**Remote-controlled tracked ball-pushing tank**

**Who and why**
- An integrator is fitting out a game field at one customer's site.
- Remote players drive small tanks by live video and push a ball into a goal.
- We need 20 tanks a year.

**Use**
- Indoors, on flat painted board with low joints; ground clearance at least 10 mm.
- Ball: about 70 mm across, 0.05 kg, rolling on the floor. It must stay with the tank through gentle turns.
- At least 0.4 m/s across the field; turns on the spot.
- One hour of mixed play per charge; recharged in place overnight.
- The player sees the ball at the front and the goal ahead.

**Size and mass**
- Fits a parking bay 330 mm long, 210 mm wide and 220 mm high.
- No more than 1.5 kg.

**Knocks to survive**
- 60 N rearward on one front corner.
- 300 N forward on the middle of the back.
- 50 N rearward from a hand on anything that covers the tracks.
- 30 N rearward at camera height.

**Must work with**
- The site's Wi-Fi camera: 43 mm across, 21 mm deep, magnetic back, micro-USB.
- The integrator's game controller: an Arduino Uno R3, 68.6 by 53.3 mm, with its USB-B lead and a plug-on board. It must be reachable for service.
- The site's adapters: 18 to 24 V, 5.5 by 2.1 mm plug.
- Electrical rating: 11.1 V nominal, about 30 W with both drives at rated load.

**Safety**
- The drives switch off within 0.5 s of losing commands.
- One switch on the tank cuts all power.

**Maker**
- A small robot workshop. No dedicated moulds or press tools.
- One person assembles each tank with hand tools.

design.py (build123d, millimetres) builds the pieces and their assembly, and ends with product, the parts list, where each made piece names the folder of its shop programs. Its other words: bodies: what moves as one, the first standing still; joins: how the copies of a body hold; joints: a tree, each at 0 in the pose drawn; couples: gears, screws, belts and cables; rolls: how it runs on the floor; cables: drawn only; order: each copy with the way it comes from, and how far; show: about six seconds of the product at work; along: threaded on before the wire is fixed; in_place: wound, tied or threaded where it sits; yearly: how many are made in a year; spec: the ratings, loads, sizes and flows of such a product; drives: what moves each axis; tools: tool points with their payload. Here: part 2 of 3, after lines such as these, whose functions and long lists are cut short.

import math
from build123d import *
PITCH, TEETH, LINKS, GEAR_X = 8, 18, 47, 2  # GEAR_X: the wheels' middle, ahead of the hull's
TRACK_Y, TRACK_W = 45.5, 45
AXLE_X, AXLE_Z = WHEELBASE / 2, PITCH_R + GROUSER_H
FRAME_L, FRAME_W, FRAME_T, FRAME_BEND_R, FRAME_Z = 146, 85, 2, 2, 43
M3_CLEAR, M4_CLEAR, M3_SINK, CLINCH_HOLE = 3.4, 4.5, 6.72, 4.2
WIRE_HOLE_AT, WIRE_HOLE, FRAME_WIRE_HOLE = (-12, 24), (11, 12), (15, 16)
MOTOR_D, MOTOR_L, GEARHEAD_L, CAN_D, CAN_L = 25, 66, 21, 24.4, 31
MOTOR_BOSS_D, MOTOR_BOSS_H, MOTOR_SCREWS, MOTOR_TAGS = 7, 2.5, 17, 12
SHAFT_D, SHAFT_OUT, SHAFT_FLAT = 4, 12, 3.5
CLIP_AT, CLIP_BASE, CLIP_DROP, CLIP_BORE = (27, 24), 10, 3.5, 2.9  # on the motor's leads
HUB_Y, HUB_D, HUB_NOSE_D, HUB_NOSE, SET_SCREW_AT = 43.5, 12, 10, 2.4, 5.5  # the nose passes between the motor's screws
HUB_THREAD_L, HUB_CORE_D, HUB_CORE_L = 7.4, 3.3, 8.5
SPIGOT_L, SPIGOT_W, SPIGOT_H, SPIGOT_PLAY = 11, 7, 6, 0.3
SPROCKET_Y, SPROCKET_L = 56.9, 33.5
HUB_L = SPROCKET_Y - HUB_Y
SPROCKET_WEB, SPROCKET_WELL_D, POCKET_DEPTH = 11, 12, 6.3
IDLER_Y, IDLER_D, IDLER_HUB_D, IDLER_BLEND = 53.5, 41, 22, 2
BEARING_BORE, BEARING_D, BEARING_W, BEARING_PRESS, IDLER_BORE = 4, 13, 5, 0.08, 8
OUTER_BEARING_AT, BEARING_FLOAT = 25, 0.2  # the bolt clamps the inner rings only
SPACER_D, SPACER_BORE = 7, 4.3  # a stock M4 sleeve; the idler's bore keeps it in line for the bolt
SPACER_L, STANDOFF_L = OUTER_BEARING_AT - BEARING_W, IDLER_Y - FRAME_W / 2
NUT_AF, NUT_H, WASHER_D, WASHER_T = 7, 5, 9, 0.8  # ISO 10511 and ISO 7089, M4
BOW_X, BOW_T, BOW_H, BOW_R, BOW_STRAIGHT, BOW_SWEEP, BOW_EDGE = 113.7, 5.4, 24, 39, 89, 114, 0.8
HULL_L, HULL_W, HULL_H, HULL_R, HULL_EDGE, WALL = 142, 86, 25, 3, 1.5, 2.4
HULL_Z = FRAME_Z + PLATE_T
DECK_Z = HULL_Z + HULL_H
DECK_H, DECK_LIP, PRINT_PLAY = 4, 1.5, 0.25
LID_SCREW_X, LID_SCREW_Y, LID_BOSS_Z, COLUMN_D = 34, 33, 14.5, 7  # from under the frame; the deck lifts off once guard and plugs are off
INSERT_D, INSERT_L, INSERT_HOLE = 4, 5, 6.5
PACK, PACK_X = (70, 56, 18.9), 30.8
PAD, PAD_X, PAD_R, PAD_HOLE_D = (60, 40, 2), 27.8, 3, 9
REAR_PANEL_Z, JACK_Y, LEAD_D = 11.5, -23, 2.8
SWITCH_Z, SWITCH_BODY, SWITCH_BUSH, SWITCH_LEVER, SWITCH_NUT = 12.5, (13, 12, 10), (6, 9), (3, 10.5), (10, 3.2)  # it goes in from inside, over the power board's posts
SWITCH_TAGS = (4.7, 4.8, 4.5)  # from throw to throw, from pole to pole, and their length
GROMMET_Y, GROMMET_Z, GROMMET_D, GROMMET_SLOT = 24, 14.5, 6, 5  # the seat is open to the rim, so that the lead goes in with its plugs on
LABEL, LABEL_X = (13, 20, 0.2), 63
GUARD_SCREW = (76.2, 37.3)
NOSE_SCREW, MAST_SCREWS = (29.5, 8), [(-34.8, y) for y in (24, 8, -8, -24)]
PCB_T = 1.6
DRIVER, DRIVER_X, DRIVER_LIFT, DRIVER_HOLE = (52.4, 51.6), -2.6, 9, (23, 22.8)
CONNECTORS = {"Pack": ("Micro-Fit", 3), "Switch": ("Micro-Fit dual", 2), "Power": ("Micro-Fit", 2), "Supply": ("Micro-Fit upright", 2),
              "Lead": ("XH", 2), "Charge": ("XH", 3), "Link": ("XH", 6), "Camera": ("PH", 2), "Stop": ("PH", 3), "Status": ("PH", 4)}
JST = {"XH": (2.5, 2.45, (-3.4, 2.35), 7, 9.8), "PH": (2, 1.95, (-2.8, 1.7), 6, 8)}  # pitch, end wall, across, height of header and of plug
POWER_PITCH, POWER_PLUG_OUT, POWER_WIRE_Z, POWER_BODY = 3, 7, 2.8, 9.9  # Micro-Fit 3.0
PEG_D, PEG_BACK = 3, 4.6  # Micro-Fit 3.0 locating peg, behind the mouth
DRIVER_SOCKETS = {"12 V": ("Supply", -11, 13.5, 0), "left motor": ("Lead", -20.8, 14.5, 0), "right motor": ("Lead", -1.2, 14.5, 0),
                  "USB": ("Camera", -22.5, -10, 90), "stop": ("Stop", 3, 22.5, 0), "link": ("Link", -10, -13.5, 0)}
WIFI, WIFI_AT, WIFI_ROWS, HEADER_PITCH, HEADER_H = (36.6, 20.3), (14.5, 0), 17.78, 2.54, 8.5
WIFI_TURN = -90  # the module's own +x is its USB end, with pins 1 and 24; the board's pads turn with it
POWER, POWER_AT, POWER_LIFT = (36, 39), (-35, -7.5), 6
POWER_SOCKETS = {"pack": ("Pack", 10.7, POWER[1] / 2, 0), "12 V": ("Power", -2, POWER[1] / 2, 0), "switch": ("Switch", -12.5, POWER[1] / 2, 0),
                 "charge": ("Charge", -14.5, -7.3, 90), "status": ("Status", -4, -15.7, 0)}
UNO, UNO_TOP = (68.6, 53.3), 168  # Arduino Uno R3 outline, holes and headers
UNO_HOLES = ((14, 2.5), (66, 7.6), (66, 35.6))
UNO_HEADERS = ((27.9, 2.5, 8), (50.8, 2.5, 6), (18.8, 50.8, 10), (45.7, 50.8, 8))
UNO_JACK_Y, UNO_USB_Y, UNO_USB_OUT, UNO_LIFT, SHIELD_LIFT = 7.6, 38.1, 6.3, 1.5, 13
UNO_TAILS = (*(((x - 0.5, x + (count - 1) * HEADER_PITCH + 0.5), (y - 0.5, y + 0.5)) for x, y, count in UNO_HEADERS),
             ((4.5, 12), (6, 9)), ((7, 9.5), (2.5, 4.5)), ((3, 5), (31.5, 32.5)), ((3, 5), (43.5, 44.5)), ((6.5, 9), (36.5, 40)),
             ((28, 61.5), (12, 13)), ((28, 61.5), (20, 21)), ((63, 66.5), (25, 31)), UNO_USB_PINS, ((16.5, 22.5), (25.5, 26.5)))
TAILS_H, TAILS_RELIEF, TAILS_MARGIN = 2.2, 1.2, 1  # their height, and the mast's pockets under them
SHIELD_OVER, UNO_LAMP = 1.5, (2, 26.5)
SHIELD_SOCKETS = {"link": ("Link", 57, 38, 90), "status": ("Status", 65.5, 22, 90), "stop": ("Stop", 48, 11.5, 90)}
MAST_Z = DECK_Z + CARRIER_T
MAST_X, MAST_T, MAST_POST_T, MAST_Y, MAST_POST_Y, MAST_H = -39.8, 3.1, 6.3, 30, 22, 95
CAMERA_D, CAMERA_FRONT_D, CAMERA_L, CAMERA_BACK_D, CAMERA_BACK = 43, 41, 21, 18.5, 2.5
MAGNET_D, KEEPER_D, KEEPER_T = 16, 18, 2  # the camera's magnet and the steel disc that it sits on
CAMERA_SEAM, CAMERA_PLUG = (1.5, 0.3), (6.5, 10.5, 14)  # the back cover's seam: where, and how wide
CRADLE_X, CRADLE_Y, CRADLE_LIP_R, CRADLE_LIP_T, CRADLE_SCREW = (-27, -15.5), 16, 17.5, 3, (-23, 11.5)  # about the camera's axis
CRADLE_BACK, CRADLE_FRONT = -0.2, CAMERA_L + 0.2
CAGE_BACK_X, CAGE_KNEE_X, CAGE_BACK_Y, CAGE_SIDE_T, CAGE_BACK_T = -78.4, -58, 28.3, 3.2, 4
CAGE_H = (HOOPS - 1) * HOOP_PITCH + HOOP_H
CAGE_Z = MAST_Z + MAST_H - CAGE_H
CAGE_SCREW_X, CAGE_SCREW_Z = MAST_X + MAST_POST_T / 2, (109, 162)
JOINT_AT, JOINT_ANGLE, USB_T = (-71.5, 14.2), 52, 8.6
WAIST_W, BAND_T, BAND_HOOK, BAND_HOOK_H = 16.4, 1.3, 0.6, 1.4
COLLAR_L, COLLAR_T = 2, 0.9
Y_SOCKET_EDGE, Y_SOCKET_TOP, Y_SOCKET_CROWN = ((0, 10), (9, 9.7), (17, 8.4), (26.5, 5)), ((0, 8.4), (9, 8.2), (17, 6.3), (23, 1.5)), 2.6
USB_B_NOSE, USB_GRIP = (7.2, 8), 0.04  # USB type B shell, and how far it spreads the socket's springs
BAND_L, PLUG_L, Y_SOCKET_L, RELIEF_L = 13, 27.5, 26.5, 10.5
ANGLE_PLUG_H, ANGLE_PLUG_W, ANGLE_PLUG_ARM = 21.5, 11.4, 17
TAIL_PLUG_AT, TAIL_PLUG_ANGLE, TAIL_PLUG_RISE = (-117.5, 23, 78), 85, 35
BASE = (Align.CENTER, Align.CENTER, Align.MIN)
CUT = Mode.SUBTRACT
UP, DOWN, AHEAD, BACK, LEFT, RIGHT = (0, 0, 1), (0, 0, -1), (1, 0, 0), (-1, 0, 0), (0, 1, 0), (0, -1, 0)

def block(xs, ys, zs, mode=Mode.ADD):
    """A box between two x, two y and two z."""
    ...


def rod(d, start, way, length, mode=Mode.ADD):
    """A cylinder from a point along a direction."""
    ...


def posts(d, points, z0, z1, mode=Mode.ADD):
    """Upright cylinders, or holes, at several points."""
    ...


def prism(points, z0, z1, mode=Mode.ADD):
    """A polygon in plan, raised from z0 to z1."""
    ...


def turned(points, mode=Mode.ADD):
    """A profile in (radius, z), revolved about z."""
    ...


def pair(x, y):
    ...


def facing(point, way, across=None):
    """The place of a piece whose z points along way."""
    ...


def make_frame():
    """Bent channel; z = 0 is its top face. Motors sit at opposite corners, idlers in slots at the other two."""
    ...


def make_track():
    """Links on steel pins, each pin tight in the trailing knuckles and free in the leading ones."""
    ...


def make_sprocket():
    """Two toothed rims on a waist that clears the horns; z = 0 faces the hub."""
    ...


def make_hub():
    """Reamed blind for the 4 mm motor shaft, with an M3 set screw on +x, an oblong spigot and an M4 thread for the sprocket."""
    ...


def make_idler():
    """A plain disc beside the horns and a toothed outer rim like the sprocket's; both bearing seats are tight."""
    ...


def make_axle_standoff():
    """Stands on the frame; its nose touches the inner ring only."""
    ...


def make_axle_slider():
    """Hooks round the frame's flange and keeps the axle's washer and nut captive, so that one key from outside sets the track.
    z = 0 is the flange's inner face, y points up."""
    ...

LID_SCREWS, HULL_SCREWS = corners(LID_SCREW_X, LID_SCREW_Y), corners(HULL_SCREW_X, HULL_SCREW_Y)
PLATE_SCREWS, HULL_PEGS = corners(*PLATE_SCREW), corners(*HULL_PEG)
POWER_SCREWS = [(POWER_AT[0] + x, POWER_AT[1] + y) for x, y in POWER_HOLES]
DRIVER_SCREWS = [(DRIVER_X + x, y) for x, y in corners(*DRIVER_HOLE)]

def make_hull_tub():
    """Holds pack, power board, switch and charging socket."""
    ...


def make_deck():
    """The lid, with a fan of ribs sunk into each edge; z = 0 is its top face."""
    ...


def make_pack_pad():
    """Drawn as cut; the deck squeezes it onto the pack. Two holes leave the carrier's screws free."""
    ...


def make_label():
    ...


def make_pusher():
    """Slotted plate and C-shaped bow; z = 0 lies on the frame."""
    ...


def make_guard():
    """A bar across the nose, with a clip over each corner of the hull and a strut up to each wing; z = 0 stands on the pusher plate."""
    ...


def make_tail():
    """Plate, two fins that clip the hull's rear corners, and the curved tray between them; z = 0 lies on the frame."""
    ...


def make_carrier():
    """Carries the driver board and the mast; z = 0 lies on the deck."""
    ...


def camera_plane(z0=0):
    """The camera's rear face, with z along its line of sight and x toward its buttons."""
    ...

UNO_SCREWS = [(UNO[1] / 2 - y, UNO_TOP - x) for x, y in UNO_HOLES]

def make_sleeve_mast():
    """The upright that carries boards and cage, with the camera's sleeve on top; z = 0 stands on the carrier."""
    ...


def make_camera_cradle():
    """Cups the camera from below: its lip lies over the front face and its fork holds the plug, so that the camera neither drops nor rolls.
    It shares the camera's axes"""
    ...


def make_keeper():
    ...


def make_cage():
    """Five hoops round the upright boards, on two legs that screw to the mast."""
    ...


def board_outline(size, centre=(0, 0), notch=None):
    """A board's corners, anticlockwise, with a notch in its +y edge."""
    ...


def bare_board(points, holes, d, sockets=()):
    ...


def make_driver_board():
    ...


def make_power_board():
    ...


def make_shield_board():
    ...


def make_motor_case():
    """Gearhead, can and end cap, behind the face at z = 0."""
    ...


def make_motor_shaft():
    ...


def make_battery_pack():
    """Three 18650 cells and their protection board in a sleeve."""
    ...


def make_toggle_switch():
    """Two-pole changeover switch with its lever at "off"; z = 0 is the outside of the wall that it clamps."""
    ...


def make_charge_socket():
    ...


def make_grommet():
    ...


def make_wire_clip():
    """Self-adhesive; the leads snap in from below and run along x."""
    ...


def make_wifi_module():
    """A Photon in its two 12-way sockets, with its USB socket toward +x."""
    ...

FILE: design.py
def make_lying_connector(columns, rows):
    """A right-angle Micro-Fit header with its latched plug; y = 0 is the header's mouth."""
    half, top = columns * POWER_PITCH / 2, 1.6 + rows * POWER_PITCH
    with BuildPart() as connector:
        block((-half - 1.8, half + 1.8), (-POWER_BODY, 0), (0, top))
        block((-half - 0.4, half + 0.4), (0, POWER_PLUG_OUT), (0.8, top))
        block((-1.5, 1.5), (-4, POWER_PLUG_OUT - 1), (top, top + 1.9))
        posts(PEG_D - 0.1, [(0, -PEG_BACK)], -PCB_T - 0.8, 0)
    return connector.part


def make_upright_connector(ways):
    """An upright Micro-Fit header with its latched plug."""
    half = ways * POWER_PITCH / 2
    with BuildPart() as connector:
        block((-half - 1.8, half + 1.8), (-1.9, 2.5), (0, POWER_BODY))
        block((-half - 0.4, half + 0.4), (-1.9, 1.9), (POWER_BODY, POWER_BODY + POWER_PLUG_OUT))
        block((-1.5, 1.5), (-3.8, -1.9), (POWER_BODY - 4, POWER_BODY + POWER_PLUG_OUT - 1))
    return connector.part


def make_jst_connector(series, ways):
    """An upright JST header with its keyed plug."""
    pitch, wall, (y0, y1), header, plug = JST[series]
    half = (ways - 1) * pitch / 2 + wall
    with BuildPart() as connector:
        block((-half, half), (y0, y1), (0, header))
        block((-half + 0.75, half - 0.75), (y0 + 0.9, y1 - 0.75), (header, plug))
    return connector.part


def make_controller():
    """Uno R3: x runs from the edge with the sockets."""
    with BuildPart() as uno:
        add(bare_board(board_outline(UNO, (UNO[0] / 2, UNO[1] / 2)), UNO_HOLES, 3.2))
        for xs, ys in UNO_TAILS:
            block(xs, ys, (-TAILS_H, 0))
        block((-1.8, 11), (UNO_JACK_Y - 4.5, UNO_JACK_Y + 4.5), (PCB_T, PCB_T + 11))
        rod(6.3, (-1.8, UNO_JACK_Y, PCB_T + 6.5), (1, 0, 0), 9, CUT)
        rod(2, (0, UNO_JACK_Y, PCB_T + 6.5), (1, 0, 0), 8)
        for x, y, count in UNO_HEADERS:
            block((x - 1.25, x + (count - 1) * HEADER_PITCH + 1.25), (y - 1.25, y + 1.25), (PCB_T, PCB_T + HEADER_H))
            with Locations((x + (count - 1) * HEADER_PITCH / 2, y, PCB_T + 2)):
                with GridLocations(HEADER_PITCH, 0, count, 1):
                    Box(1.1, 1.1, HEADER_H, align=BASE, mode=CUT)
        posts(2.2, [UNO_LAMP], PCB_T, PCB_T + 1.5)
        posts(1.6, [UNO_LAMP], PCB_T + 1, PCB_T + 1.5, CUT)
        block((27, 62), (11.5, 21.5), (PCB_T, PCB_T + 7))
        block((4, 10.5), (14, 21), (PCB_T, PCB_T + 2.3))
        block((14, 25), (24, 28.5), (PCB_T, PCB_T + 3.5))
        posts(6.3, [(18, 10), (23.5, 15)], PCB_T, PCB_T + 5.5)
    return uno.part


def make_controller_socket():
    """The Uno's USB type B socket; z = 0 is its mouth."""
    with BuildPart() as socket:
        block((-5.5, 5.5), (-6, 6), (-16, 0))
        with Locations((0, 0, -9)):
            Box(*USB_B_NOSE, 9, align=BASE, mode=CUT)
    return socket.part


def make_lamp():
    with BuildPart() as lamp:
        posts(1.6, [(0, 0)], -1, 0.3)
    return lamp.part


def relief(d, start, way):
    """A ribbed strain relief."""
    start, way = Vector(start), Vector(way)
    rod(d - 2.6, start, way, RELIEF_L)
    for k in range(4):
        rod(d - 0.3 * k, start + way * (2.8 * k), way, RELIEF_L - 3 * 2.8)


def make_angle_plug():
    """USB type B, turned through 90 degrees; z = 0 is the socket's mouth."""
    r = ANGLE_PLUG_W / 2
    with BuildPart() as plug:
        with BuildSketch(Plane.XY.offset(ANGLE_PLUG_H)):
            Circle(r)
            Rectangle(ANGLE_PLUG_W, ANGLE_PLUG_ARM, align=(Align.CENTER, Align.MAX))
        extrude(amount=-ANGLE_PLUG_W)
        fillet(plug.edges().group_by(Axis.Z)[-1], 1.2)
        with BuildSketch():
            RectangleRounded(ANGLE_PLUG_W - 0.2, ANGLE_PLUG_W - 0.2, 4)
        extrude(amount=ANGLE_PLUG_H - r)
        with Locations((0, 0, -8.5)):
            Box(USB_B_NOSE[0] + USB_GRIP, USB_B_NOSE[1], 8.5, align=BASE)
        relief(8.8, (0, -ANGLE_PLUG_ARM, ANGLE_PLUG_H - r), (0, -1, 0))
        block((-1, 1), (-ANGLE_PLUG_ARM - RELIEF_L + 1, -ANGLE_PLUG_ARM), (ANGLE_PLUG_H - r - 3.7, ANGLE_PLUG_H - r + 3.7))  # spine between the ribs
    return plug.part


def usb_grip(half):
    """A moulded grip from half its outline."""
    with BuildPart() as grip:
        prism(half + [(x, -y) for x, y in reversed(half)], 0, USB_T)
        fillet(grip.edges().filter_by(Axis.Z), 1.5)
        fillet(grip.edges().group_by(Axis.Z)[-1], 1)
    return grip.part


def socket_plan(half, z):
    """A section of the Y lead's socket, from points on one curved flank."""
    with BuildSketch(Plane.XY.offset(z)) as plan:
        with BuildLine():
            left, right = (Spline(*[(BAND_L + x, side * y) for x, y in half]) for side in (1, -1))
            for end in (0, 1):
                Line(left @ end, right @ end)
        make_face()
    return plan.sketch


def make_usb_joint():
    """The short lead's A plug, mated with the socket of the Y lead; the band sits on the waist between the grips."""
    with BuildPart() as joint:
        add(usb_grip([(0, 7.5), (-19.5, 8.2), (-23.5, 6), (-PLUG_L, 5.7)]))
        loft([socket_plan(Y_SOCKET_EDGE, 0), socket_plan(Y_SOCKET_EDGE, USB_T - Y_SOCKET_CROWN), socket_plan(Y_SOCKET_TOP, USB_T)], ruled=True)
        rod(7.6, (BAND_L + Y_SOCKET_L, 0, USB_T / 2), BACK, 6)
        block((0, BAND_L), (-WAIST_W / 2, WAIST_W / 2), (BAND_HOOK_H, USB_T))
        relief(8.2, (-PLUG_L, 0, USB_T / 2), BACK)
        relief(8.4, (BAND_L + Y_SOCKET_L, 0, USB_T / 2), AHEAD)
    return joint.part


def make_joint_band():
    """A clip that snaps over the waist of the USB joint, with a thinner collar toward the socket."""
    inner = WAIST_W / 2 + 0.1
    with BuildPart() as band:
        for x0, x1, wall in ((BAND_L - COLLAR_L, BAND_L - 0.1, COLLAR_T), (0.1, BAND_L - COLLAR_L, BAND_T)):
            with BuildSketch(Plane.YZ.offset(x0)) as half:
                Polygon((0, USB_T), (inner, USB_T), (inner, BAND_HOOK_H - 0.1), (inner - BAND_HOOK, BAND_HOOK_H - 0.2), (inner - BAND_HOOK, BAND_HOOK_H - 0.5),
                        (inner + 0.2, 0.2), (inner + wall, 0.2), (inner + wall, USB_T + wall), (0, USB_T + wall), align=None)
                fillet(half.vertices().group_by(Axis.Y)[-1].sort_by(Axis.X)[-1], wall)
            extrude(amount=x1 - x0, dir=AHEAD)
        mirror(about=Plane.XZ)
    return band.part


def make_tail_plug():
    """A mated two-pole connector."""
    with BuildPart() as plug:
        block((-6, 6), (-2.8, 2.8), (-3.8, 3.8))
        chamfer(plug.edges().filter_by(Axis.X), 0.8)
        block((-3, 2), (-1.2, 1.2), (3.8, 5))
    return plug.part


CAMERA_LAMPS, CAMERA_BUTTONS, CAMERA_PORT = (13.3, 8), (10.4, 22), (10, 180)  # along the axis, and degrees from the top


def on_camera(along, angle):
    """A place on the camera's rim, with z pointing out."""
    r, a = (CAMERA_D + (CAMERA_FRONT_D - CAMERA_D) * along / CAMERA_L) / 2, math.radians(angle)
    return facing((r * math.cos(a), -r * math.sin(a), along), (math.cos(a), -math.sin(a), 0), (0, 0, 1))


def make_camera():
    """Puck camera with a magnetic back; z is its line of sight."""
    with BuildPart() as camera:
        turned([(0, 0), (CAMERA_D / 2, 0), (CAMERA_FRONT_D / 2, CAMERA_L), (0, CAMERA_L)])
        fillet(camera.edges().filter_by(GeomType.CIRCLE), 1.5)
        (at, gap), r = CAMERA_SEAM, CAMERA_D / 2
        turned([(r - 2 * gap, at), (r, at), (r, at + gap), (r - 2 * gap, at + gap)], CUT)
        posts(CAMERA_BACK_D, [(0, 0)], -CAMERA_BACK, 0)
        posts(MAGNET_D, [(0, 0)], -CAMERA_BACK, 0, CUT)
        turned([(0, CAMERA_L), (8, CAMERA_L), (7, CAMERA_L + 3), (4, CAMERA_L + 3), (4, CAMERA_L + 1), (0, CAMERA_L + 1)])
        for side in (1, -1):
            with Locations(on_camera(CAMERA_BUTTONS[0], side * CAMERA_BUTTONS[1])):
                Cylinder(1.9, 1)
            with Locations(on_camera(CAMERA_LAMPS[0], side * CAMERA_LAMPS[1])):
                Cylinder(0.8, 2, mode=CUT)
        with Locations(on_camera(*CAMERA_PORT)):
            Box(1.8, 6.9, 11, mode=CUT)  # micro-USB
    return camera.part


def make_camera_lens():
    with BuildPart() as lens:
        turned([(0, 1), (4, 1), (4, 2), (2, 2.6), (0, 2.8)])
    return lens.part


def make_camera_plug():
    with BuildPart() as plug:
        Box(1.8 + USB_GRIP, 6.9, 10)
        with BuildSketch():
            RectangleRounded(*CAMERA_PLUG[:2], 2)
        extrude(amount=CAMERA_PLUG[2])
    return plug.part


# ---------------------------------------------------------------- standard parts

def shank(d, length):
    turned([(0, 0), (d / 2, 0), (d / 2, 0.12 * d - length), (0.38 * d, -length), (0, -length)])


def hexagon(across, z0, z1, mode=Mode.ADD):
    r = across / math.sqrt(3)
    prism([(r * math.cos(k * math.pi / 3), r * math.sin(k * math.pi / 3)) for k in range(6)], z0, z1, mode)


def make_pan_screw(d, length, head, height):
    with BuildPart() as screw:
        posts(head, [(0, 0)], 0, height)
        fillet(screw.edges().sort_by(Axis.Z)[-1], height / 2)
        shank(d, length)
        with Locations((0, 0, height)):
            for turn in (0, 90):
                Box(head / 2, d / 5, height, rotation=(0, 0, turn), mode=CUT)
    return screw.part


def make_cap_screw(length):
    with BuildPart() as screw:
        posts(7, [(0, 0)], 0, 4)
        chamfer(screw.edges().sort_by(Axis.Z)[-1], 0.4)
        shank(4, length)
        hexagon(3, 1.8, 4, CUT)
    return screw.part


def make_countersunk_screw(length):
    with BuildPart() as screw:
        shank(3, length)
        turned([(0, 0), (M3_SINK / 2, 0), (1.5, -1.86), (0, -1.86)])
        hexagon(2, -1.3, 0, CUT)
    return screw.part


def make_set_screw():
    with BuildPart() as screw:
        shank(3, 4)
        hexagon(1.5, -1.5, 0, CUT)
    return screw.part


def make_ring(bore, d, z0, z1):
    with BuildPart() as ring:
        posts(d, [(0, 0)], z0, z1)
        if bore:
            posts(bore, [(0, 0)], z0, z1, CUT)
    return ring.part


def make_nut(bore, across, height, collar=0):
    with BuildPart() as nut:
        hexagon(across, 0, height)
        if collar:
            posts(across - 0.4, [(0, 0)], height, height + collar)
        posts(bore, [(0, 0)], 0, height + collar, CUT)
    return nut.part


def make_clinch_nut():
    with BuildPart() as nut:
        turned([(1.5, -0.9), (CLINCH_HOLE / 2, -0.9), (CLINCH_HOLE / 2, 0), (3.15, 0), (3.15, 1.5), (1.5, 1.5)])
    return nut.part


def make_hex_spacer():
    with BuildPart() as spacer:
        hexagon(4.7, 0, SHIELD_LIFT)
        shank(3, 8)
        posts(3, [(0, 0)], SHIELD_LIFT - 7, SHIELD_LIFT, CUT)
    return spacer.part


# ---------------------------------------------------------------- places

SIDES = (Pos(GEAR_X, 0, 0), Pos(GEAR_X, 0, 0) * Rot(0, 0, 180))  # the right side is the left one, turned about z
HANDS = (("left", 1, 1), ("right", 2, -1))  # name, copy number, sign of y
FRAME_IN = FRAME_W / 2 - FRAME_T
DRIVER_Z, POWER_Z, PANEL_Z = DECK_Z + DRIVER_LIFT, HULL_Z + POWER_LIFT, HULL_Z + REAR_PANEL_Z
UNO_X = MAST_X - UNO_LIFT
SHIELD_X = UNO_X - PCB_T - SHIELD_LIFT
UNO_PLACE, SHIELD_PLACE = (facing((x, UNO[1] / 2, UNO_TOP), BACK, DOWN) for x in (UNO_X, SHIELD_X))
USB_B_PLACE = Pos(UNO_X - PCB_T - 5.5, UNO[1] / 2 - UNO_USB_Y, UNO_TOP + UNO_USB_OUT)
JOINT_PLACE = Pos(*JOINT_AT, CAGE_Z + CAGE_H) * Rot(0, 0, JOINT_ANGLE)
CAMERA_PLACE = camera_plane().location
CAMERA_PLUG_PLACE = CAMERA_PLACE * on_camera(*CAMERA_PORT)
GROMMET_PLACE = facing((-HULL_L / 2, GROMMET_Y, HULL_Z + GROMMET_Z), BACK, LEFT)
TAIL_PLUG_PLACE = Pos(*TAIL_PLUG_AT) * Rot(0, 0, TAIL_PLUG_ANGLE) * Rot(0, -TAIL_PLUG_RISE, 0)


DRIVER_PLACE, POWER_PLACE = Pos(DRIVER_X, 0, DRIVER_Z), Pos(*POWER_AT, POWER_Z)
BOARDS = {"Power": (POWER_PLACE, POWER_SOCKETS), "Driver": (DRIVER_PLACE, DRIVER_SOCKETS), "Shield": (SHIELD_PLACE, SHIELD_SOCKETS)}


def socket(board, name):
    place, sockets = BOARDS[board]
    kind, x, y, turn = sockets[name]
    return place * Pos(x, y, PCB_T) * Rot(0, 0, turn)


def sockets(kind):
    """Board and name of each connector of one kind."""
    return [(board, name) for board, (place, table) in BOARDS.items() for name in table if table[name][0] == kind]


def plugged(kind):
    """Each connector of one kind, in its place."""
    series, ways = CONNECTORS[kind]
    if series in JST:
        connector = make_jst_connector(series, ways)
    elif series == "Micro-Fit upright":
        connector = make_upright_connector(ways)
    else:
        rows = 2 if series == "Micro-Fit dual" else 1
        connector = make_lying_connector(ways // rows, rows)
    return [socket(*where) * connector for where in sockets(kind)]


def on_axles(x, y, way=LEFT, dx=0):
    """One place on each side, on the axle that lies at x on the left."""
    return [side * facing((x + dx, y, AXLE_Z), way, AHEAD) for side in SIDES]


if __name__ == "__main__":
    m3x6, m3x8, m3x12, m3x25, m3x30 = (make_pan_screw(3, length, 5.6, 2.4) for length in (6, 8, 12, 25, 30))
    insert, washer, lamp = make_ring(3, INSERT_D, -INSERT_L, 0), make_ring(4.3, WASHER_D, 0, WASHER_T), make_lamp()
    track, sprocket, hub, idler = make_track(), make_sprocket(), make_hub(), make_idler()
    case, shaft, spacer, standoff = make_motor_case(), make_motor_shaft(), make_ring(SPACER_BORE, SPACER_D, 0, SPACER_L), make_axle_standoff()
    inner_ring, outer_ring = make_ring(BEARING_BORE, 6.9, 0, BEARING_W), make_ring(7.2, BEARING_D, 0, BEARING_W)
    bearings = on_axles(AXLE_X, IDLER_Y) + on_axles(AXLE_X, IDLER_Y + OUTER_BEARING_AT)
    mated = SPROCKET_Y + SPROCKET_WEB
    assembly = Compound(children=[
        Pos(0, 0, FRAME_Z) * make_frame(),  # Frame-1
        *[side * Pos(0, TRACK_Y, AXLE_Z) * track for side in SIDES],  # Track
        *[p * case for p in on_axles(-AXLE_X, FRAME_IN)],  # Motor case
        *[p * shaft for p in on_axles(-AXLE_X, FRAME_IN)],  # Motor shaft
        *[p * m3x6 for dx in (-MOTOR_SCREWS / 2, MOTOR_SCREWS / 2) for p in on_axles(-AXLE_X, FRAME_W / 2, dx=dx)],  # Motor screw
        *[side * facing((-CLIP_AT[0], -CLIP_AT[1], FRAME_Z - FRAME_T), DOWN, AHEAD) * make_wire_clip() for side in SIDES],  # Wire clip
        *[p * hub for p in on_axles(-AXLE_X, HUB_Y)],  # Hub
        *[p * facing((SHAFT_FLAT - SHAFT_D / 2 + 4, 0, SET_SCREW_AT), AHEAD) * make_set_screw() for p in on_axles(-AXLE_X, HUB_Y)],  # Set screw
        *[p * sprocket for p in on_axles(-AXLE_X, SPROCKET_Y)],  # Sprocket
        *[p * washer for p in on_axles(-AXLE_X, mated)],  # Sprocket washer
        *[p * make_cap_screw(12) for p in on_axles(-AXLE_X, mated + WASHER_T)],  # Sprocket screw
        *[p * Rot(0, 0, 180 / TEETH * (LINKS % 2)) * idler for p in on_axles(AXLE_X, IDLER_Y)],  # Idler
        *[p * inner_ring for p in bearings],  # Bearing inner
        *[p * outer_ring for p in bearings],  # Bearing outer
        *[p * spacer for p in on_axles(AXLE_X, IDLER_Y + BEARING_W)],  # Bearing spacer
        *[p * standoff for p in on_axles(AXLE_X, FRAME_W / 2)],  # Axle standoff
        *[p * make_cap_screw(50) for p in on_axles(AXLE_X, IDLER_Y + OUTER_BEARING_AT + BEARING_W)],  # Axle bolt
        *[p * washer for p in on_axles(AXLE_X, FRAME_IN, RIGHT)],  # Axle washer
        *[p * make_nut(4, NUT_AF, 3.2, NUT_H - 3.2) for p in on_axles(AXLE_X, FRAME_IN - WASHER_T, RIGHT)],  # Axle nut
        *[p * make_axle_slider() for p in on_axles(AXLE_X, FRAME_IN, RIGHT)],  # Axle slider
        *[facing((x, y, FRAME_Z - FRAME_T), DOWN) * make_clinch_nut() for x, y in PLATE_SCREWS],  # Plate nut
        *[Pos(x, y, HULL_Z) * make_countersunk_screw(8) for x, y in PLATE_SCREWS],  # Plate screw
        Pos(0, 0, FRAME_Z) * make_pusher(),  # Pusher-1
        Pos(0, 0, FRAME_Z) * make_tail(),  # Tail-1
        Pos(0, 0, HULL_Z) * make_guard(),  # Guard-1
        *[facing((x, y, HULL_Z), DOWN) * insert for x, y in pair(*GUARD_SCREW)],  # Guard insert
        *[facing((x, y, FRAME_Z), DOWN) * m3x8 for x, y in pair(*GUARD_SCREW)],  # Guard screw
        Pos(0, 0, HULL_Z) * make_hull_tub(),  # Hull tub-1
        *[facing((x, y, HULL_Z), DOWN) * insert for x, y in HULL_SCREWS],  # Hull insert
        *[facing((x, y, FRAME_Z - FRAME_T), DOWN) * m3x12 for x, y in HULL_SCREWS],  # Hull screw
        Pos(PACK_X, 0, HULL_Z + WALL) * make_battery_pack(),  # Battery pack-1
        Pos(PAD_X, 0, DECK_Z - WALL - PAD[2]) * make_pack_pad(),  # Pack pad-1
        POWER_PLACE * make_power_board(),  # Power board-1
        *[Pos(x, y, POWER_Z + PCB_T) * make_pan_screw(2.2, 6.5, 4.2, 1.8) for x, y in POWER_SCREWS],  # Power board screw
        facing((-HULL_L / 2, 0, HULL_Z + SWITCH_Z), BACK, LEFT) * make_toggle_switch(),  # Main switch-1
        facing((-HULL_L / 2, 0, HULL_Z + SWITCH_Z), BACK, LEFT) * make_nut(SWITCH_BUSH[0], *SWITCH_NUT),  # Switch nut-1
        facing((-HULL_L / 2, JACK_Y, PANEL_Z), BACK, LEFT) * make_charge_socket(),  # Charge socket-1
        facing((WALL - HULL_L / 2, JACK_Y, PANEL_Z), AHEAD, LEFT) * make_nut(8, 13, 4),  # Socket nut-1
        GROMMET_PLACE * make_grommet(),  # Grommet-1
        Pos(0, 0, DECK_Z) * make_deck(),  # Deck-1
        *[facing((x, y, HULL_Z + LID_BOSS_Z), DOWN) * insert for x, y in LID_SCREWS],  # Lid insert
        *[facing((x, y, FRAME_Z - FRAME_T), DOWN) * m3x25 for x, y in LID_SCREWS],  # Lid screw
        Pos(LABEL_X, 0, DECK_Z) * make_label(),  # Label-1
        Pos(0, 0, DECK_Z) * make_carrier(),  # Carrier-1
        *[facing((x, y, DECK_Z), DOWN) * insert for x, y in pair(*NOSE_SCREW)],  # Carrier insert

        *[facing((x, y, DECK_Z - WALL), DOWN) * make_countersunk_screw(8) for x, y in pair(*NOSE_SCREW)],  # Carrier screw
        *[Pos(x, y, DRIVER_Z) * make_ring(2.5, 3.5, -4, 0) for x, y in DRIVER_SCREWS],  # Driver insert
        DRIVER_PLACE * make_driver_board(),  # Driver board-1
        DRIVER_PLACE * Pos(*WIFI_AT, PCB_T) * Rot(0, 0, WIFI_TURN) * make_wifi_module(),  # Wifi module-1
        *[Pos(x, y, DRIVER_Z + PCB_T) * make_pan_screw(2.5, 6, 5, 2.1) for x, y in DRIVER_SCREWS],  # Driver screw
        Pos(0, 0, MAST_Z) * make_sleeve_mast(),  # Sleeve mast-1
        *[facing((x, y, MAST_Z), DOWN) * insert for x, y in MAST_SCREWS],  # Mast insert
        *[facing((x, y, DECK_Z - WALL), DOWN) * make_countersunk_screw(12) for x, y in MAST_SCREWS],  # Mast screw
        *[facing((MAST_X, y, z), BACK) * insert for y, z in UNO_SCREWS],  # Controller insert
        *[facing((MAST_X, y, z), BACK) * make_ring(3.2, 5.5, 0, UNO_LIFT) for y, z in UNO_SCREWS],  # Controller washer
        UNO_PLACE * make_controller(),  # Controller-1
        USB_B_PLACE * make_controller_socket(),  # Controller socket-1
        UNO_PLACE * Pos(*UNO_LAMP, PCB_T + 2) * lamp,  # Controller lamp-1
        *[facing((UNO_X - PCB_T, y, z), BACK, LEFT) * make_hex_spacer() for y, z in UNO_SCREWS],  # Hex spacer
        SHIELD_PLACE * make_shield_board(),  # Shield board-1
        *[facing((SHIELD_X - PCB_T, y, z), BACK) * m3x6 for y, z in UNO_SCREWS],  # Shield screw
        Pos(0, 0, CAGE_Z) * make_cage(),  # Cage-1
        *[facing((CAGE_SCREW_X, s * (MAST_Y + 0.1 + CAGE_SIDE_T), z), (0, s, 0)) * make_pan_screw(2.9, 9.5, 5.5, 2.4) for s in (1, -1) for z in CAGE_SCREW_Z],  # Cage screw
        CAMERA_PLACE * Pos(0, 0, -CAMERA_BACK - KEEPER_T) * make_keeper(),  # Keeper-1
        CAMERA_PLACE * Pos(0, 0, -CAMERA_BACK) * make_ring(0, MAGNET_D, 0, CAMERA_BACK),  # Camera magnet-1
        CAMERA_PLACE * make_camera(),  # Camera-1
        CAMERA_PLACE * Pos(0, 0, CAMERA_L) * make_camera_lens(),  # Camera lens-1
        CAMERA_PLACE * on_camera(CAMERA_LAMPS[0], CAMERA_LAMPS[1]) * lamp,  # Camera blue lamp-1
        CAMERA_PLACE * on_camera(CAMERA_LAMPS[0], -CAMERA_LAMPS[1]) * lamp,  # Camera green lamp-1
        CAMERA_PLUG_PLACE * make_camera_plug(),  # Camera plug-1
        CAMERA_PLACE * make_camera_cradle(),  # Camera cradle-1
        *[CAMERA_PLACE * Pos(x, y, -PRINT_PLAY) * insert for x, y in pair(*CRADLE_SCREW)],  # Cradle insert
        *[CAMERA_PLACE * Pos(x, y, CRADLE_FRONT + CRADLE_LIP_T) * m3x30 for x, y in pair(*CRADLE_SCREW)],  # Cradle screw
        USB_B_PLACE * make_angle_plug(),  # Angle plug-1
        JOINT_PLACE * make_usb_joint(),  # USB joint-1
        JOINT_PLACE * make_joint_band(),  # Joint band-1
        TAIL_PLUG_PLACE * make_tail_plug(),  # Tail plug-1
        *plugged("Pack"),  # Pack connector
        *plugged("Switch"),  # Switch connector
        *plugged("Power"),  # Power connector
        *plugged("Supply"),  # Supply connector
        *plugged("Lead"),  # Lead connector
        *plugged("Charge"),  # Charge connector
        *plugged("Link"),  # Link connector
        *plugged("Camera"),  # Camera connector
        *plugged("Stop"),  # Stop connector
        *plugged("Status"),  # Status connector
    ])


# ---------------------------------------------------------------- wiring

def end(place, point, way):
    """Where a cable leaves a piece, and in which direction."""
    start = (place * Pos(*point)).position
    return start, (place * Pos(*point) * Pos(*way)).position - start


def pin(board, name, k):
    """Where wire k leaves a plug."""
    place, (series, ways) = socket(board, name), CONNECTORS[BOARDS[board][1][name][0]]
    step = k - (ways - 1) / 2
    if series in JST:
        return end(place, (step * JST[series][0], 0, JST[series][4]), UP)
    if series == "Micro-Fit upright":
        return end(place, (step * POWER_PITCH, 0, POWER_BODY + POWER_PLUG_OUT), UP)
    x, z = (0, k * POWER_PITCH) if series == "Micro-Fit dual" else (step * POWER_PITCH, 0)
    return end(place, (x, POWER_PLUG_OUT, POWER_WIRE_Z + z), LEFT)


def lead(d, colour, first, *via):
    """A cable from one end, through points, to another end. A point may bring its own direction."""
    *via, last = via
    marks = [first, *(q if len(q) == 2 else (q, None) for q in via), (last[0], -Vector(last[1]))]
    p = [Vector(q) for q, way in marks]
    ways = [Vector(way) if way else (p[k] - p[k - 1]).normalized() + (p[k + 1] - p[k]).normalized() for k, (q, way) in enumerate(marks)]
    return {"d": d, "finish": f"{colour} plastic",
            "through": [["hull", [round(v, 2) for v in q], [round(v, 3) for v in way.normalized()]] for q, way in zip(p, ways)]}


def riser(dx, dy, *heights):
    """Straight down the wire way, so far from its middle."""
    return [((WIRE_HOLE_AT[0] + dx, WIRE_HOLE_AT[1] + dy, z), DOWN) for z in heights]


def hull_wires():
    """Pack, switch and charging socket to the power board, and its leads to driver and tail."""
    rear, pack, z = -HULL_L / 2, PACK_X - PACK[0] / 2, POWER_Z + PCB_T + POWER_WIRE_Z
    throw, high, low = SWITCH_TAGS[0], *(HULL_Z + SWITCH_Z + s * SWITCH_TAGS[1] / 2 for s in (1, -1))  # the switch's tags: the pack's pole is the upper one
    wires = []
    for k, (d, colour) in enumerate(((1.4, "red"), (1.4, "black"), (1, "white"))):
        first = pin("Power", "pack", k)
        x, y = first[0].X, first[0].Y
        wires.append(lead(d, colour, first, ((x, y + 4.4, z + 4.4), UP), ((x, y, z + 8.8), RIGHT), ((x + 7, 6 + 2 * k, z + 7), (1, -0.3, -0.2)), ((pack, 4 + 2 * k, z + 2), BACK)))
    for k, colour in enumerate(("red", "black")):
        supply, lane = pin("Driver", "12 V", k), 4 - 1.7 * k
        wires += [
            lead(1.4, "red", pin("Power", "switch", k), ((-52, 23.6, z + 3 * k), BACK), ((-56.5, 19, z + 4 * k), RIGHT),
                 *[((-56.5, 4, high + 3.6), RIGHT)] * k, ((rear + 14.5, (1 - k) * (throw + 1), high + 0.4 * k), (0, 1 - k, k))),
            lead(1.1, colour, pin("Power", "status", 3 * k), ((-42 + 5 * k, -18.5, 67.2), LEFT), ((-45 + 2 * k, 12, 67), (-0.4, 1, 0)), ((-55, 22.5 + 1.5 * k, 66), (-1, 0.2, -0.4)),
                 end(GROMMET_PLACE, (1.2 * k - 0.6, 0, -WALL - 1.5), DOWN)),
            lead(1.4, colour, supply, ((supply[0].X + 0.8, 21 - 0.9 * k, 106.5 - 0.9 * k), LEFT), *riser(2 * k - 0.4, lane, 99, 66),
                 ((-20, WIRE_HOLE_AT[1] + lane, z + 1), BACK), ((-30.5 + k, WIRE_HOLE_AT[1] + lane, z), BACK), pin("Power", "12 V", k)),
        ]
    return wires + [
        # A bridge between the outer tags of the pack's pole; then the charging socket's black wire, and its red one by way of the other pole
        lead(1, "red", ((rear + 14.5, throw, high - 0.4), DOWN), ((rear + 14.5, 0, high - 2.4), RIGHT), ((rear + 14.5, -throw, high - 0.4), DOWN)),
        lead(1, "black", pin("Power", "charge", 0), ((-52.8, -18.8, 67.8), (-1, -0.45, 0)), ((rear + 13, JACK_Y - 2, PANEL_Z + 1.5), (1, 0.3, 0.6))),
        lead(1, "red", ((rear + 13, JACK_Y + 2, PANEL_Z + 1.5), (1, 0.6, 0)), ((-55.5, -13, 58.5), LEFT), ((rear + 14.5, -throw - 1, low), RIGHT)),
        lead(1, "red", pin("Power", "charge", 2), ((-52, -9.5, 66.5), (-0.3, 1, -0.3)), ((-51.5, -1.5, 60), (0, 0.3, -1)),
             ((rear + WALL + SWITCH_BODY[2] + SWITCH_TAGS[2], 0, low), AHEAD)),
    ]


def motor_wires():
    """Each motor's lead is soldered to its tags, and runs through a clip and up the wire way to its plug on the driver."""
    wires = []
    for hand, number, s in HANDS:
        for k, colour in enumerate(("red", "black")):
            top, dx, tag = pin("Driver", f"{hand} motor", k), -s * (2.6 + 1.6 * k), AXLE_Z + (0.5 - k) * MOTOR_TAGS
            x, clip = WIRE_HOLE_AT[0] + dx, FRAME_Z - FRAME_T - CLIP_DROP + 0.7 - 1.4 * k
            if s > 0:
                arch = [((top[0].X, 20.5, 98.4), LEFT), ((-24.8, 32.5 - 2 * k, 97 - 2.5 * k), (0, 1, -0.3)), ((-19.5, 37.8 - 2 * k, 95 - 2.5 * k), (1, 0, -0.25)),
                        ((-14.2 - 0.8 * k, 32.5 - 2 * k, 93 - 2.5 * k), (0, -1, -0.3))]
                below = [((x, 15, clip - 3), RIGHT), ((x, -15, clip - 2), RIGHT)]
            else:
                arch = [(((top[0].X + x) / 2, 18.25, 97 + 0.4 * k), (x - top[0].X, 7.5, 0)), *riser(dx, -2, top[0].Z)]
                below = [((x + 8, 20.5 + 3.5 * k, clip - 4), AHEAD)]
            wires.append(lead(1.4, colour, top, *arch, *riser(dx, -2, 82, FRAME_Z - 1), *below,
                              *[((GEAR_X - s * (CLIP_AT[0] + past), -s * CLIP_AT[1], clip), (-s, 0, 0)) for past in (-3, 3)],
                              ((GEAR_X - s * (AXLE_X - 1.4), -s * (MOTOR_L - FRAME_IN - 1.5), tag), (s, 0, 0))))
    return wires


def tower_wires():
    """The six wires of the link pass through the mast's window. Both wires of the stop lead pass outside the left post, and they and the tail's lead
    enter the cage from below: the leads are plugged in first, and the cage slides on over them."""
    arches = (((-24, -31.5, 104), (-20, -26, 109)), ((-23.5, -29.5, 102), (-19.5, -24, 107)), ((-18, -30, 99), (-15, -24, 104)),
              ((-19, -28, 97), (-14, -22.5, 101)), ((-19, -23, 93), (-12, -19.5, 97)), ((-18, -24.5, 92), (-8.5, -19.5, 97)))
    wires = []
    for k, (colour, arch) in enumerate(zip(("#2a9d8f", "#1d2f6f", "grey", "#6b4a5a", "yellow", "white"), arches)):
        start = pin("Shield", "link", k)
        y, z = start[0].Y, 93 - 1.3 * k
        wires.append(lead(1.1, colour, start, ((-72.5, y, 104), DOWN), ((-62, y, z), AHEAD), ((-40, -15, z), AHEAD), (-31, -19, z + 0.5), (-28 + 0.6 * k, -26 + 0.5 * k, z + 4 - 0.3 * k),
                          *arch, pin("Driver", "link", k)))
    return wires + [
        lead(1.5, "red", pin("Driver", "stop", 2), (-2, 26, 103), (-15, 29, 111), (-24, 33.5, 117), (-28, 39, 119), (-34, 42, 120), (-42, 43, 118), (-54, 41, 104), ((-62, 37, 86), (-0.4, -0.5, -1)),
             ((-67, 28, 80), (-0.4, -1, 0)), ((-71, 19, 90), UP), ((-71.5, 17.2, 114), UP), pin("Shield", "stop", 0)),
        lead(1.1, "white", pin("Driver", "stop", 0), (-5, 23.5, 101), (-9, 24, 109), (-16, 28, 108), (-23, 32, 104), (-28.5, 32.3, 99), (-32, 34.8, 90), (-42, 35, 84), ((-56, 32, 81), (-1, -0.5, -0.1)),
             ((-65, 24, 80), (-0.4, -1, 0)), ((-70.5, 15, 90), UP), ((-71, 13.2, 114), UP), pin("Shield", "stop", 2)),
        lead(LEAD_D, "black", end(GROMMET_PLACE, (0, 0, -WALL - 1.5), UP), end(GROMMET_PLACE, (0, 0, 7), UP),
             ((-90, 27, 71), (-0.4, 0.2, 0.9)), ((-93, 30, 86.5), (-0.2, 0.2, 1)), ((-105.5, 33.5, 97), (-1, 0.1, -0.1)), ((-116, 32.5, 88.5), (-0.3, -0.3, -0.9)),
             end(TAIL_PLUG_PLACE, (6, 0, 0), AHEAD)),
        lead(1.5, "red", end(TAIL_PLUG_PLACE, (-6, 0, -1.5), BACK), ((-117.5, 10, 72), RIGHT), (-118.5, 1, 75.5), (-122.5, -8, 78), (-118, -18, 79), (-106, -24, 82), (-92, -18, 82), ((-80, -3, 81), (1, 0.8, 0)),
             ((-71.5, 1.7, 90), UP), ((-71.5, 1.7, 97), UP), pin("Shield", "status", 3)),
        lead(1.5, "black", end(TAIL_PLUG_PLACE, (-6, 0, 1.5), BACK), (-114, 10, 75), (-104, 7, 79), ((-80, 7, 81), AHEAD), ((-71.5, 7.6, 90), UP), ((-71.5, 7.6, 97), UP), pin("Shield", "status", 0)),
    ]


def usb_leads():
    """The loop from the controller to the joint, and the two branches of the Y lead: one to the camera, and one that fetches 5 V from the driver."""
    fork, middle = BAND_L + Y_SOCKET_L + RELIEF_L, USB_T / 2
    return [
        lead(4.4, "black", end(USB_B_PLACE, (0, -ANGLE_PLUG_ARM - RELIEF_L, ANGLE_PLUG_H - ANGLE_PLUG_W / 2), (-0.25, -1, 0)),
             ((-69.5, -55, 185), (-0.9, 0, -0.3)), ((-94, -43, 177.5), (-0.7, 0.7, -0.2)), end(JOINT_PLACE, (-PLUG_L - RELIEF_L, 0, middle), BACK)),
        lead(3.3, "black", end(JOINT_PLACE, (fork, 1.7, middle), AHEAD), ((-27.5, 61, 168.5), (0.8, -0.2, -0.6)), ((-14.5, 47, 143), (0.2, -0.2, -1)),
             ((-9, 36, 120), (0.1, -0.8, -0.7)), ((-13.5, 13, 112), (-0.3, -1, -0.1)), end(CAMERA_PLUG_PLACE, (0, 0, CAMERA_PLUG[2]), UP)),
        lead(3.3, "black", end(JOINT_PLACE, (fork, -1.7, middle), (1, -0.5, 0)), ((-24.5, 53.5, 167), (0.6, -0.3, -0.8)), ((-22, 46, 146), (0.1, 0, -1)), (-23.5, 36, 126), ((-28.5, 23, 114), (0, -0.9, -0.5)),
             ((-26, 3, 106), (0.1, -1, -0.4)), end(socket("Driver", "USB"), (0, 0, JST["PH"][4]), UP)),
    ]


# ---------------------------------------------------------------- product

def made(material, finish):
    return {"material": material, "finish": finish}


def thread(male, d, pitch, start, end):
    return {"male": male, "d": d, "pitch": pitch, "from": list(start), "to": list(end)}


def unit(name, finish, material, grams, **more):
    return {"bought": name, "finish": finish, "material": material, "grams": grams, **more}


def copies(name, count):
    return [f"{name}-{k}" for k in range(1, count + 1)]


def put(names, way, travel):
    return {"put": [names] if isinstance(names, str) else names, "from": list(way), "travel": travel}


RED, BLACK = "#f03a20 plastic", "#1e1e1e plastic"
MADE = {
    "Frame": made("aluminium 5052-H32", "black paint"),
    "Hub": {**made("aluminium 6061-T6", "aluminium"), "threads": [thread(False, 4, 0.7, (0, 0, HUB_L + SPIGOT_H - HUB_THREAD_L), (0, 0, HUB_L + SPIGOT_H)),
                                                                    thread(False, 3, 0.5, (SHAFT_D / 2, 0, SET_SCREW_AT), (HUB_D / 2, 0, SET_SCREW_AT))]},
    "Sprocket": made("PA12", BLACK),
    "Idler": made("acetal (POM)", BLACK),
    "Axle slider": made("PA12", BLACK),
    "Axle standoff": made("aluminium 6061-T6", "aluminium"),
    "Hull tub": made("PA12", BLACK),
    "Deck": made("PA12", "#2b2926 plastic"),
    "Pack pad": made("foam", "dark grey plastic"),
    "Keeper": made("mild steel S235", "zinc steel"),
    "Label": made("PET", "white plastic"),
    "Joint band": made("PETG", "white plastic"),
    **{name: made("PETG", RED) for name in ("Pusher", "Guard", "Tail", "Carrier", "Sleeve mast", "Camera cradle", "Cage")},
    "Driver board": made("FR4", "#14603a plastic"),
    "Power board": made("FR4", "#14603a plastic"),
    "Shield board": made("FR4", BLACK),
}
GEARMOTOR = "DC gear motor 25GA-370, 12 V 14 W, 34:1, 210 rpm, 0.29 N m"
UNO_R3, CAMERA = "controller board Arduino Uno R3, 5 V 0.3 W", "Wi-Fi camera A9, 5 V 1.5 W, with a magnet in its back"
BOUGHT = {
    "Track": unit("link track chain 45 mm wide, 47 acetal links at 8 mm on steel pins", "#262524 plastic", "acetal (POM)", 108),
    "Motor case": unit(GEARMOTOR, "zinc steel", "steel DC01", 92, threads=[thread(False, 3, 0.5, (x, 0, 0), (x, 0, -5.5)) for x in (-MOTOR_SCREWS / 2, MOTOR_SCREWS / 2)]),
    "Motor shaft": unit(GEARMOTOR, "steel", "steel C45", 3),
    "Bearing spacer": unit("spacer sleeve 7 x 4.3 x 20, unthreaded", "aluminium", "aluminium 6061-T6", 1.3),
    "Battery pack": unit("lithium-ion battery pack 3S1P 18650, 11.1 V 2.6 Ah, with protection board and thermistor", "blue plastic", "PVC", 150),
    "Main switch": unit("miniature toggle switch, two-pole changeover with off in the middle, 28 V 5 A", BLACK, "PA6", 5,
                        threads=[thread(True, SWITCH_BUSH[0], 0.75, (0, 0, -WALL), (0, 0, SWITCH_BUSH[1] - WALL))]),
    "Switch nut": unit("thin nut M6 x 0.75 for the toggle switch", "zinc steel", "steel DC01", 1.5, threads=[thread(False, SWITCH_BUSH[0], 0.75, (0, 0, 0), (0, 0, SWITCH_NUT[1]))]),
    "Charge socket": {"bought": "JACK 5.5x2.1"},
    "Socket nut": {"bought": "ISO4035 M8x1"},
    "Grommet": unit("strain relief grommet for a 6 mm hole", "black rubber", "rubber", 0.3),
    "Wire clip": unit("self-adhesive cable clip for 3 mm", BLACK, "PA6", 0.3),
    "Wifi module": unit("Wi-Fi controller module Particle Photon, 5 V 0.4 W, in two 12-way sockets", "#1f4f8f plastic", "FR4", 8),
    "Controller": unit(UNO_R3, BLACK, "FR4", 22),
    "Controller socket": unit(UNO_R3, "steel", "steel DC01", 3),
    "Controller lamp": unit(UNO_R3, "#30ff60 plastic", "PC", 0.01),
    "Controller washer": unit("nylon spacer M3 x 1.5", "white plastic", "PA6", 0.03),
    "Hex spacer": unit("hex spacer M3 x 13, male-female, 8 mm thread", "brass", "brass C360", 2,
                       threads=[thread(True, 3, 0.5, (0, 0, 0), (0, 0, -8)), thread(False, 3, 0.5, (0, 0, SHIELD_LIFT), (0, 0, SHIELD_LIFT - 7))]),
    "Camera": unit(CAMERA, "#161616 plastic", "ABS", 28),
    "Camera magnet": unit(CAMERA, "steel", "neodymium magnet", 3),
    "Camera lens": unit(CAMERA, "clear", "glass", 0.3),
    "Camera blue lamp": unit(CAMERA, "#2060ff plastic", "PC", 0.01),
    "Camera green lamp": unit(CAMERA, "#30ffa0 plastic", "PC", 0.01),
    "Camera plug": unit("micro-USB plug of the Y lead", BLACK, "PVC", 3),
    "Angle plug": unit("angled USB-B plug of the short lead", BLACK, "PVC", 8),
    "USB joint": unit("USB-A plug of the short lead in the socket of the Y lead", BLACK, "PVC", 16),
    **{f"{kind} connector": unit(f"connector JST {series}, {ways}-way, header and plug, {3 if series == 'XH' else 2} A", "white plastic", "PA6", round(0.2 * ways, 1))
       if series in JST else unit(f"connector Molex {series}, 3.0 mm pitch, {ways}-way, header and plug, 8 A", BLACK, "PA6", round(0.6 * ways, 1))
       for kind, (series, ways) in CONNECTORS.items()},
    "Tail plug": unit("two-pole in-line connector, 3 A", "white plastic", "PA6", 1),
}
STANDARD = {
    "ISO7045 M3x6": ("Motor screw", "Shield screw"), "ISO7045 M3x8": ("Guard screw",), "ISO7045 M3x12": ("Hull screw",), "ISO7045 M3x25": ("Lid screw",),
    "ISO7045 M3x30": ("Cradle screw",), "ISO7045 M2.5x6": ("Driver screw",), "ISO10642 M3x8": ("Carrier screw", "Plate screw"), "ISO10642 M3x12": ("Mast screw",),
    "ISO4762 M4x12": ("Sprocket screw",), "ISO4762 M4x50": ("Axle bolt",), "ISO4026 M3x4": ("Set screw",),
    "ISO7089 M4": ("Sprocket washer", "Axle washer"), "ISO10511 M4": ("Axle nut",), "CLINCH M3": ("Plate nut",),
    "TAPPING 2.2x6.5": ("Power board screw",), "TAPPING 2.9x9.5": ("Cage screw",),
    "INSERT M3x5": ("Guard insert", "Hull insert", "Lid insert", "Carrier insert", "Mast insert", "Controller insert", "Cradle insert"),
    "INSERT M2.5x4": ("Driver insert",), "BEARING 624": ("Bearing inner", "Bearing outer"),
}
SIGHT, PORT_WAY = tuple(camera_plane().z_dir), tuple(Plane(CAMERA_PLUG_PLACE).z_dir)


def connectors(board):
    """The connectors that are soldered to one board."""
    return [f"{kind} connector-{k}" for kind in CONNECTORS for k, where in enumerate(sockets(kind), 1) if where[0] == board]


def board_group(board, way, *more):
    return {"group": f"{board.lower()} board", "steps": [{"put": [f"{board} board-1"]}, put([*connectors(board), *more], way, 12)]}


def idler_steps(k, s):
    """The slider goes onto the flange from the frame's end, with nut and washer in it; the bolt is driven from outside."""
    out, inward = (0, s, 0), (0, -s, 0)
    return [
        {"group": f"slider {k}", "steps": [{"put": [f"Axle slider-{k}"]}, put(f"Axle nut-{k}", out, 12), put(f"Axle washer-{k}", out, 8)]},
        put(f"@slider {k}", (s, 0, 0), 25),
        {"group": f"idler {k}", "steps": [
            {"put": [f"Idler-{k}"]}, put([f"Bearing inner-{k}", f"Bearing outer-{k}"], inward, 10), put(f"Bearing spacer-{k}", out, 33),
            put([f"Bearing inner-{k + 2}", f"Bearing outer-{k + 2}"], out, 13), put(f"Axle bolt-{k}", out, 56), put(f"Axle standoff-{k}", inward, 25)]},
        put(f"@idler {k}", out, 15)]


def drive_steps(k, s):
    out = (0, s, 0)
    return [
        {"put": [f"Motor case-{k}", f"Motor shaft-{k}"], "path": [[0, -s * (SHAFT_OUT + 0.5), 0], [0, 0, -35]]},
        put([f"Motor screw-{k}", f"Motor screw-{k + 2}"], out, 10), put(f"Hub-{k}", out, 12), put(f"Set screw-{k}", (s, 0, 0), 8),
        put(f"Sprocket-{k}", out, 10), put(f"Sprocket washer-{k}", out, 25), put(f"Sprocket screw-{k}", out, 38)]


def drive(distance, seconds):
    """Both sprockets turn as far as the tracks travel."""
    turn = 360 * distance / (TEETH * PITCH)
    return {"move": {"roll": distance, "left sprocket": turn, "right sprocket": turn}, "seconds": seconds}


product = {
    "name": "Tankball tank",
    "yearly": 20,
    "pieces": {**{name: {"folder": name.lower().replace(" ", "_"), **piece} for name, piece in MADE.items()}, **BOUGHT,
               **{name: {"bought": size} for size, names in STANDARD.items() for name in names}},
    "bodies": {
        "hull": ["Frame-1"],
        **{f"{hand} sprocket": [f"{name}-{k}" for name in ("Sprocket", "Hub", "Motor shaft", "Set screw", "Sprocket washer", "Sprocket screw")] for hand, k, s in HANDS},
        **{f"{hand} idler": [f"Idler-{k}", f"Bearing outer-{k}", f"Bearing outer-{k + 2}"] for hand, k, s in HANDS},
    },
    # Set, sprocket and motor screws also take a removable threadlocker, which is not listed
    "joins": [
        *[[f"Bearing outer-{k + j}", f"Idler-{k}", "press"] for k in (1, 2) for j in (0, 2)], *[[nut, "Frame-1", "press"] for nut in copies("Plate nut", 4)],
        *[[insert, host, "press"] for name, count, host in (("Guard", 2, "Guard-1"), ("Hull", 4, "Hull tub-1"), ("Lid", 4, "Deck-1"), ("Carrier", 2, "Carrier-1"),
                                                            ("Driver", 4, "Carrier-1"), ("Mast", 4, "Sleeve mast-1"), ("Controller", 3, "Sleeve mast-1"), ("Cradle", 2, "Sleeve mast-1"))
          for insert in copies(f"{name} insert", count)],
        ["Grommet-1", "Hull tub-1", "snap"], ["Joint band-1", "USB joint-1", "snap"],
        ["Keeper-1", "Sleeve mast-1", "glue"], ["Camera magnet-1", "Keeper-1", "magnet"],
        # Self-adhesive backs, and peelable double-sided tape under the USB joint
        ["Pack pad-1", "Deck-1", "glue"], ["Label-1", "Deck-1", "glue"], *[[clip, "Frame-1", "glue"] for clip in copies("Wire clip", 2)], ["USB joint-1", "Cage-1", "glue"],
        # Only headers and sockets are soldered; the plugs and the module, drawn in one with them, pull out
        *[[name, f"{board} board-1", "solder"] for board in BOARDS for name in connectors(board)], ["Wifi module-1", "Driver board-1", "solder"],
        # USB plugs are held by their sockets' springs
        ["Camera plug-1", "Camera-1", "press"], ["Angle plug-1", "Controller socket-1", "press"],
        # These come fixed in the bought camera and controller
        *[[f"Camera {part}-1", "Camera-1", "glue"] for part in ("magnet", "lens", "blue lamp", "green lamp")], ["Controller lamp-1", "Controller-1", "solder"],
    ],
    "joints": [{"name": f"{hand} {wheel}", "type": "hinge", "on": "hull", "moves": f"{hand} {wheel}", "at": [GEAR_X + end * s * AXLE_X, s * (TRACK_Y + TRACK_W / 2), AXLE_Z], "axis": [0, 1, 0]}
               for hand, k, s in HANDS for wheel, end in (("sprocket", -1), ("idler", 1))],
    "couples": [{"follows": f"{hand} idler", "drive": f"{hand} sprocket", "between": [f"Idler-{k}", f"Sprocket-{k}"], "belt": f"Track-{k}"} for hand, k, s in HANDS],
    # Rated: the seller's figure at 1.2 A, which the motor bears for short pushes only; speed: running free
    # Peak: the bridges' limit of 1.65 A, less 0.24 A of friction, at 0.3 N m an ampere
    "drives": [{"joint": f"{hand} sprocket", "by": [f"Motor case-{k}", f"Motor shaft-{k}"], "rated": 0.29, "peak": 0.42, "speed": 1260, "brake": False} for hand, k, s in HANDS],
    "rolls": {"along": [1, 0, 0], "wheels": []},
    "tools": [{"on": "Pusher-1", "at": [BOW_X + BOW_T, 0, HULL_Z - BOW_H / 2], "payload_kg": 0.05}],
    # Rails
    #   11.1 V, 5 A: pack, pack lead, fuse on the power board, switch leads, main switch (the stop: it cuts every drive), 12 V lead, driver board.
    #     The switch's first pole joins the pack to driver board and charger at "run" and at "charge"; its second joins socket and charger at "charge" only.
    #   Charging, 12.6 V, 1 A: an adapter of 18 to 24 V, charging socket, main switch, charge lead, LT3652 charger on the power board, main switch, fuse, pack.
    #     The charger ends the charge by its timer, and reads the pack's thermistor by the white wire of the pack lead.
    #     An electrolytic at its input damps the cord's ring, so that the adapter may be plugged in live.
    #   5 V, 1 A: the only converter, on the driver board, for the Wi-Fi module and, by the Y lead, for the camera and, by the loop, for controller and shield.
    #     It shuts below 9.5 V, so that an empty pack gets the whole of the charger's first trickle.
    #   3.3 V, 0.6 A: regulator on the driver board, for its logic.
    # Loads
    #   Left and right motor: a DRV8870 bridge each, limited to 1.65 A by its shunt, by a red and a black lead through the wire way.
    #     The Wi-Fi module reads both shunts while the bridges drive, and stops a motor that carries over 1.3 A for a second, or over 0.9 A for half a minute.
    #   A shorted bridge is the brake. The bridges switch off 0.4 s after the last heartbeat, or when the controller pulls the stop wire low.
    #   Controller: six link wires to the Wi-Fi module; pack voltage by the red and stop by the white wire of the stop lead.
    #     The tail lead brings it the charger's two flags, so that it holds the stop from the first flag until it is switched off, for the flags rest once the timer has ended a charge; that lead carries neither supply nor ground.
    "cables": hull_wires() + motor_wires() + tower_wires() + usb_leads(),
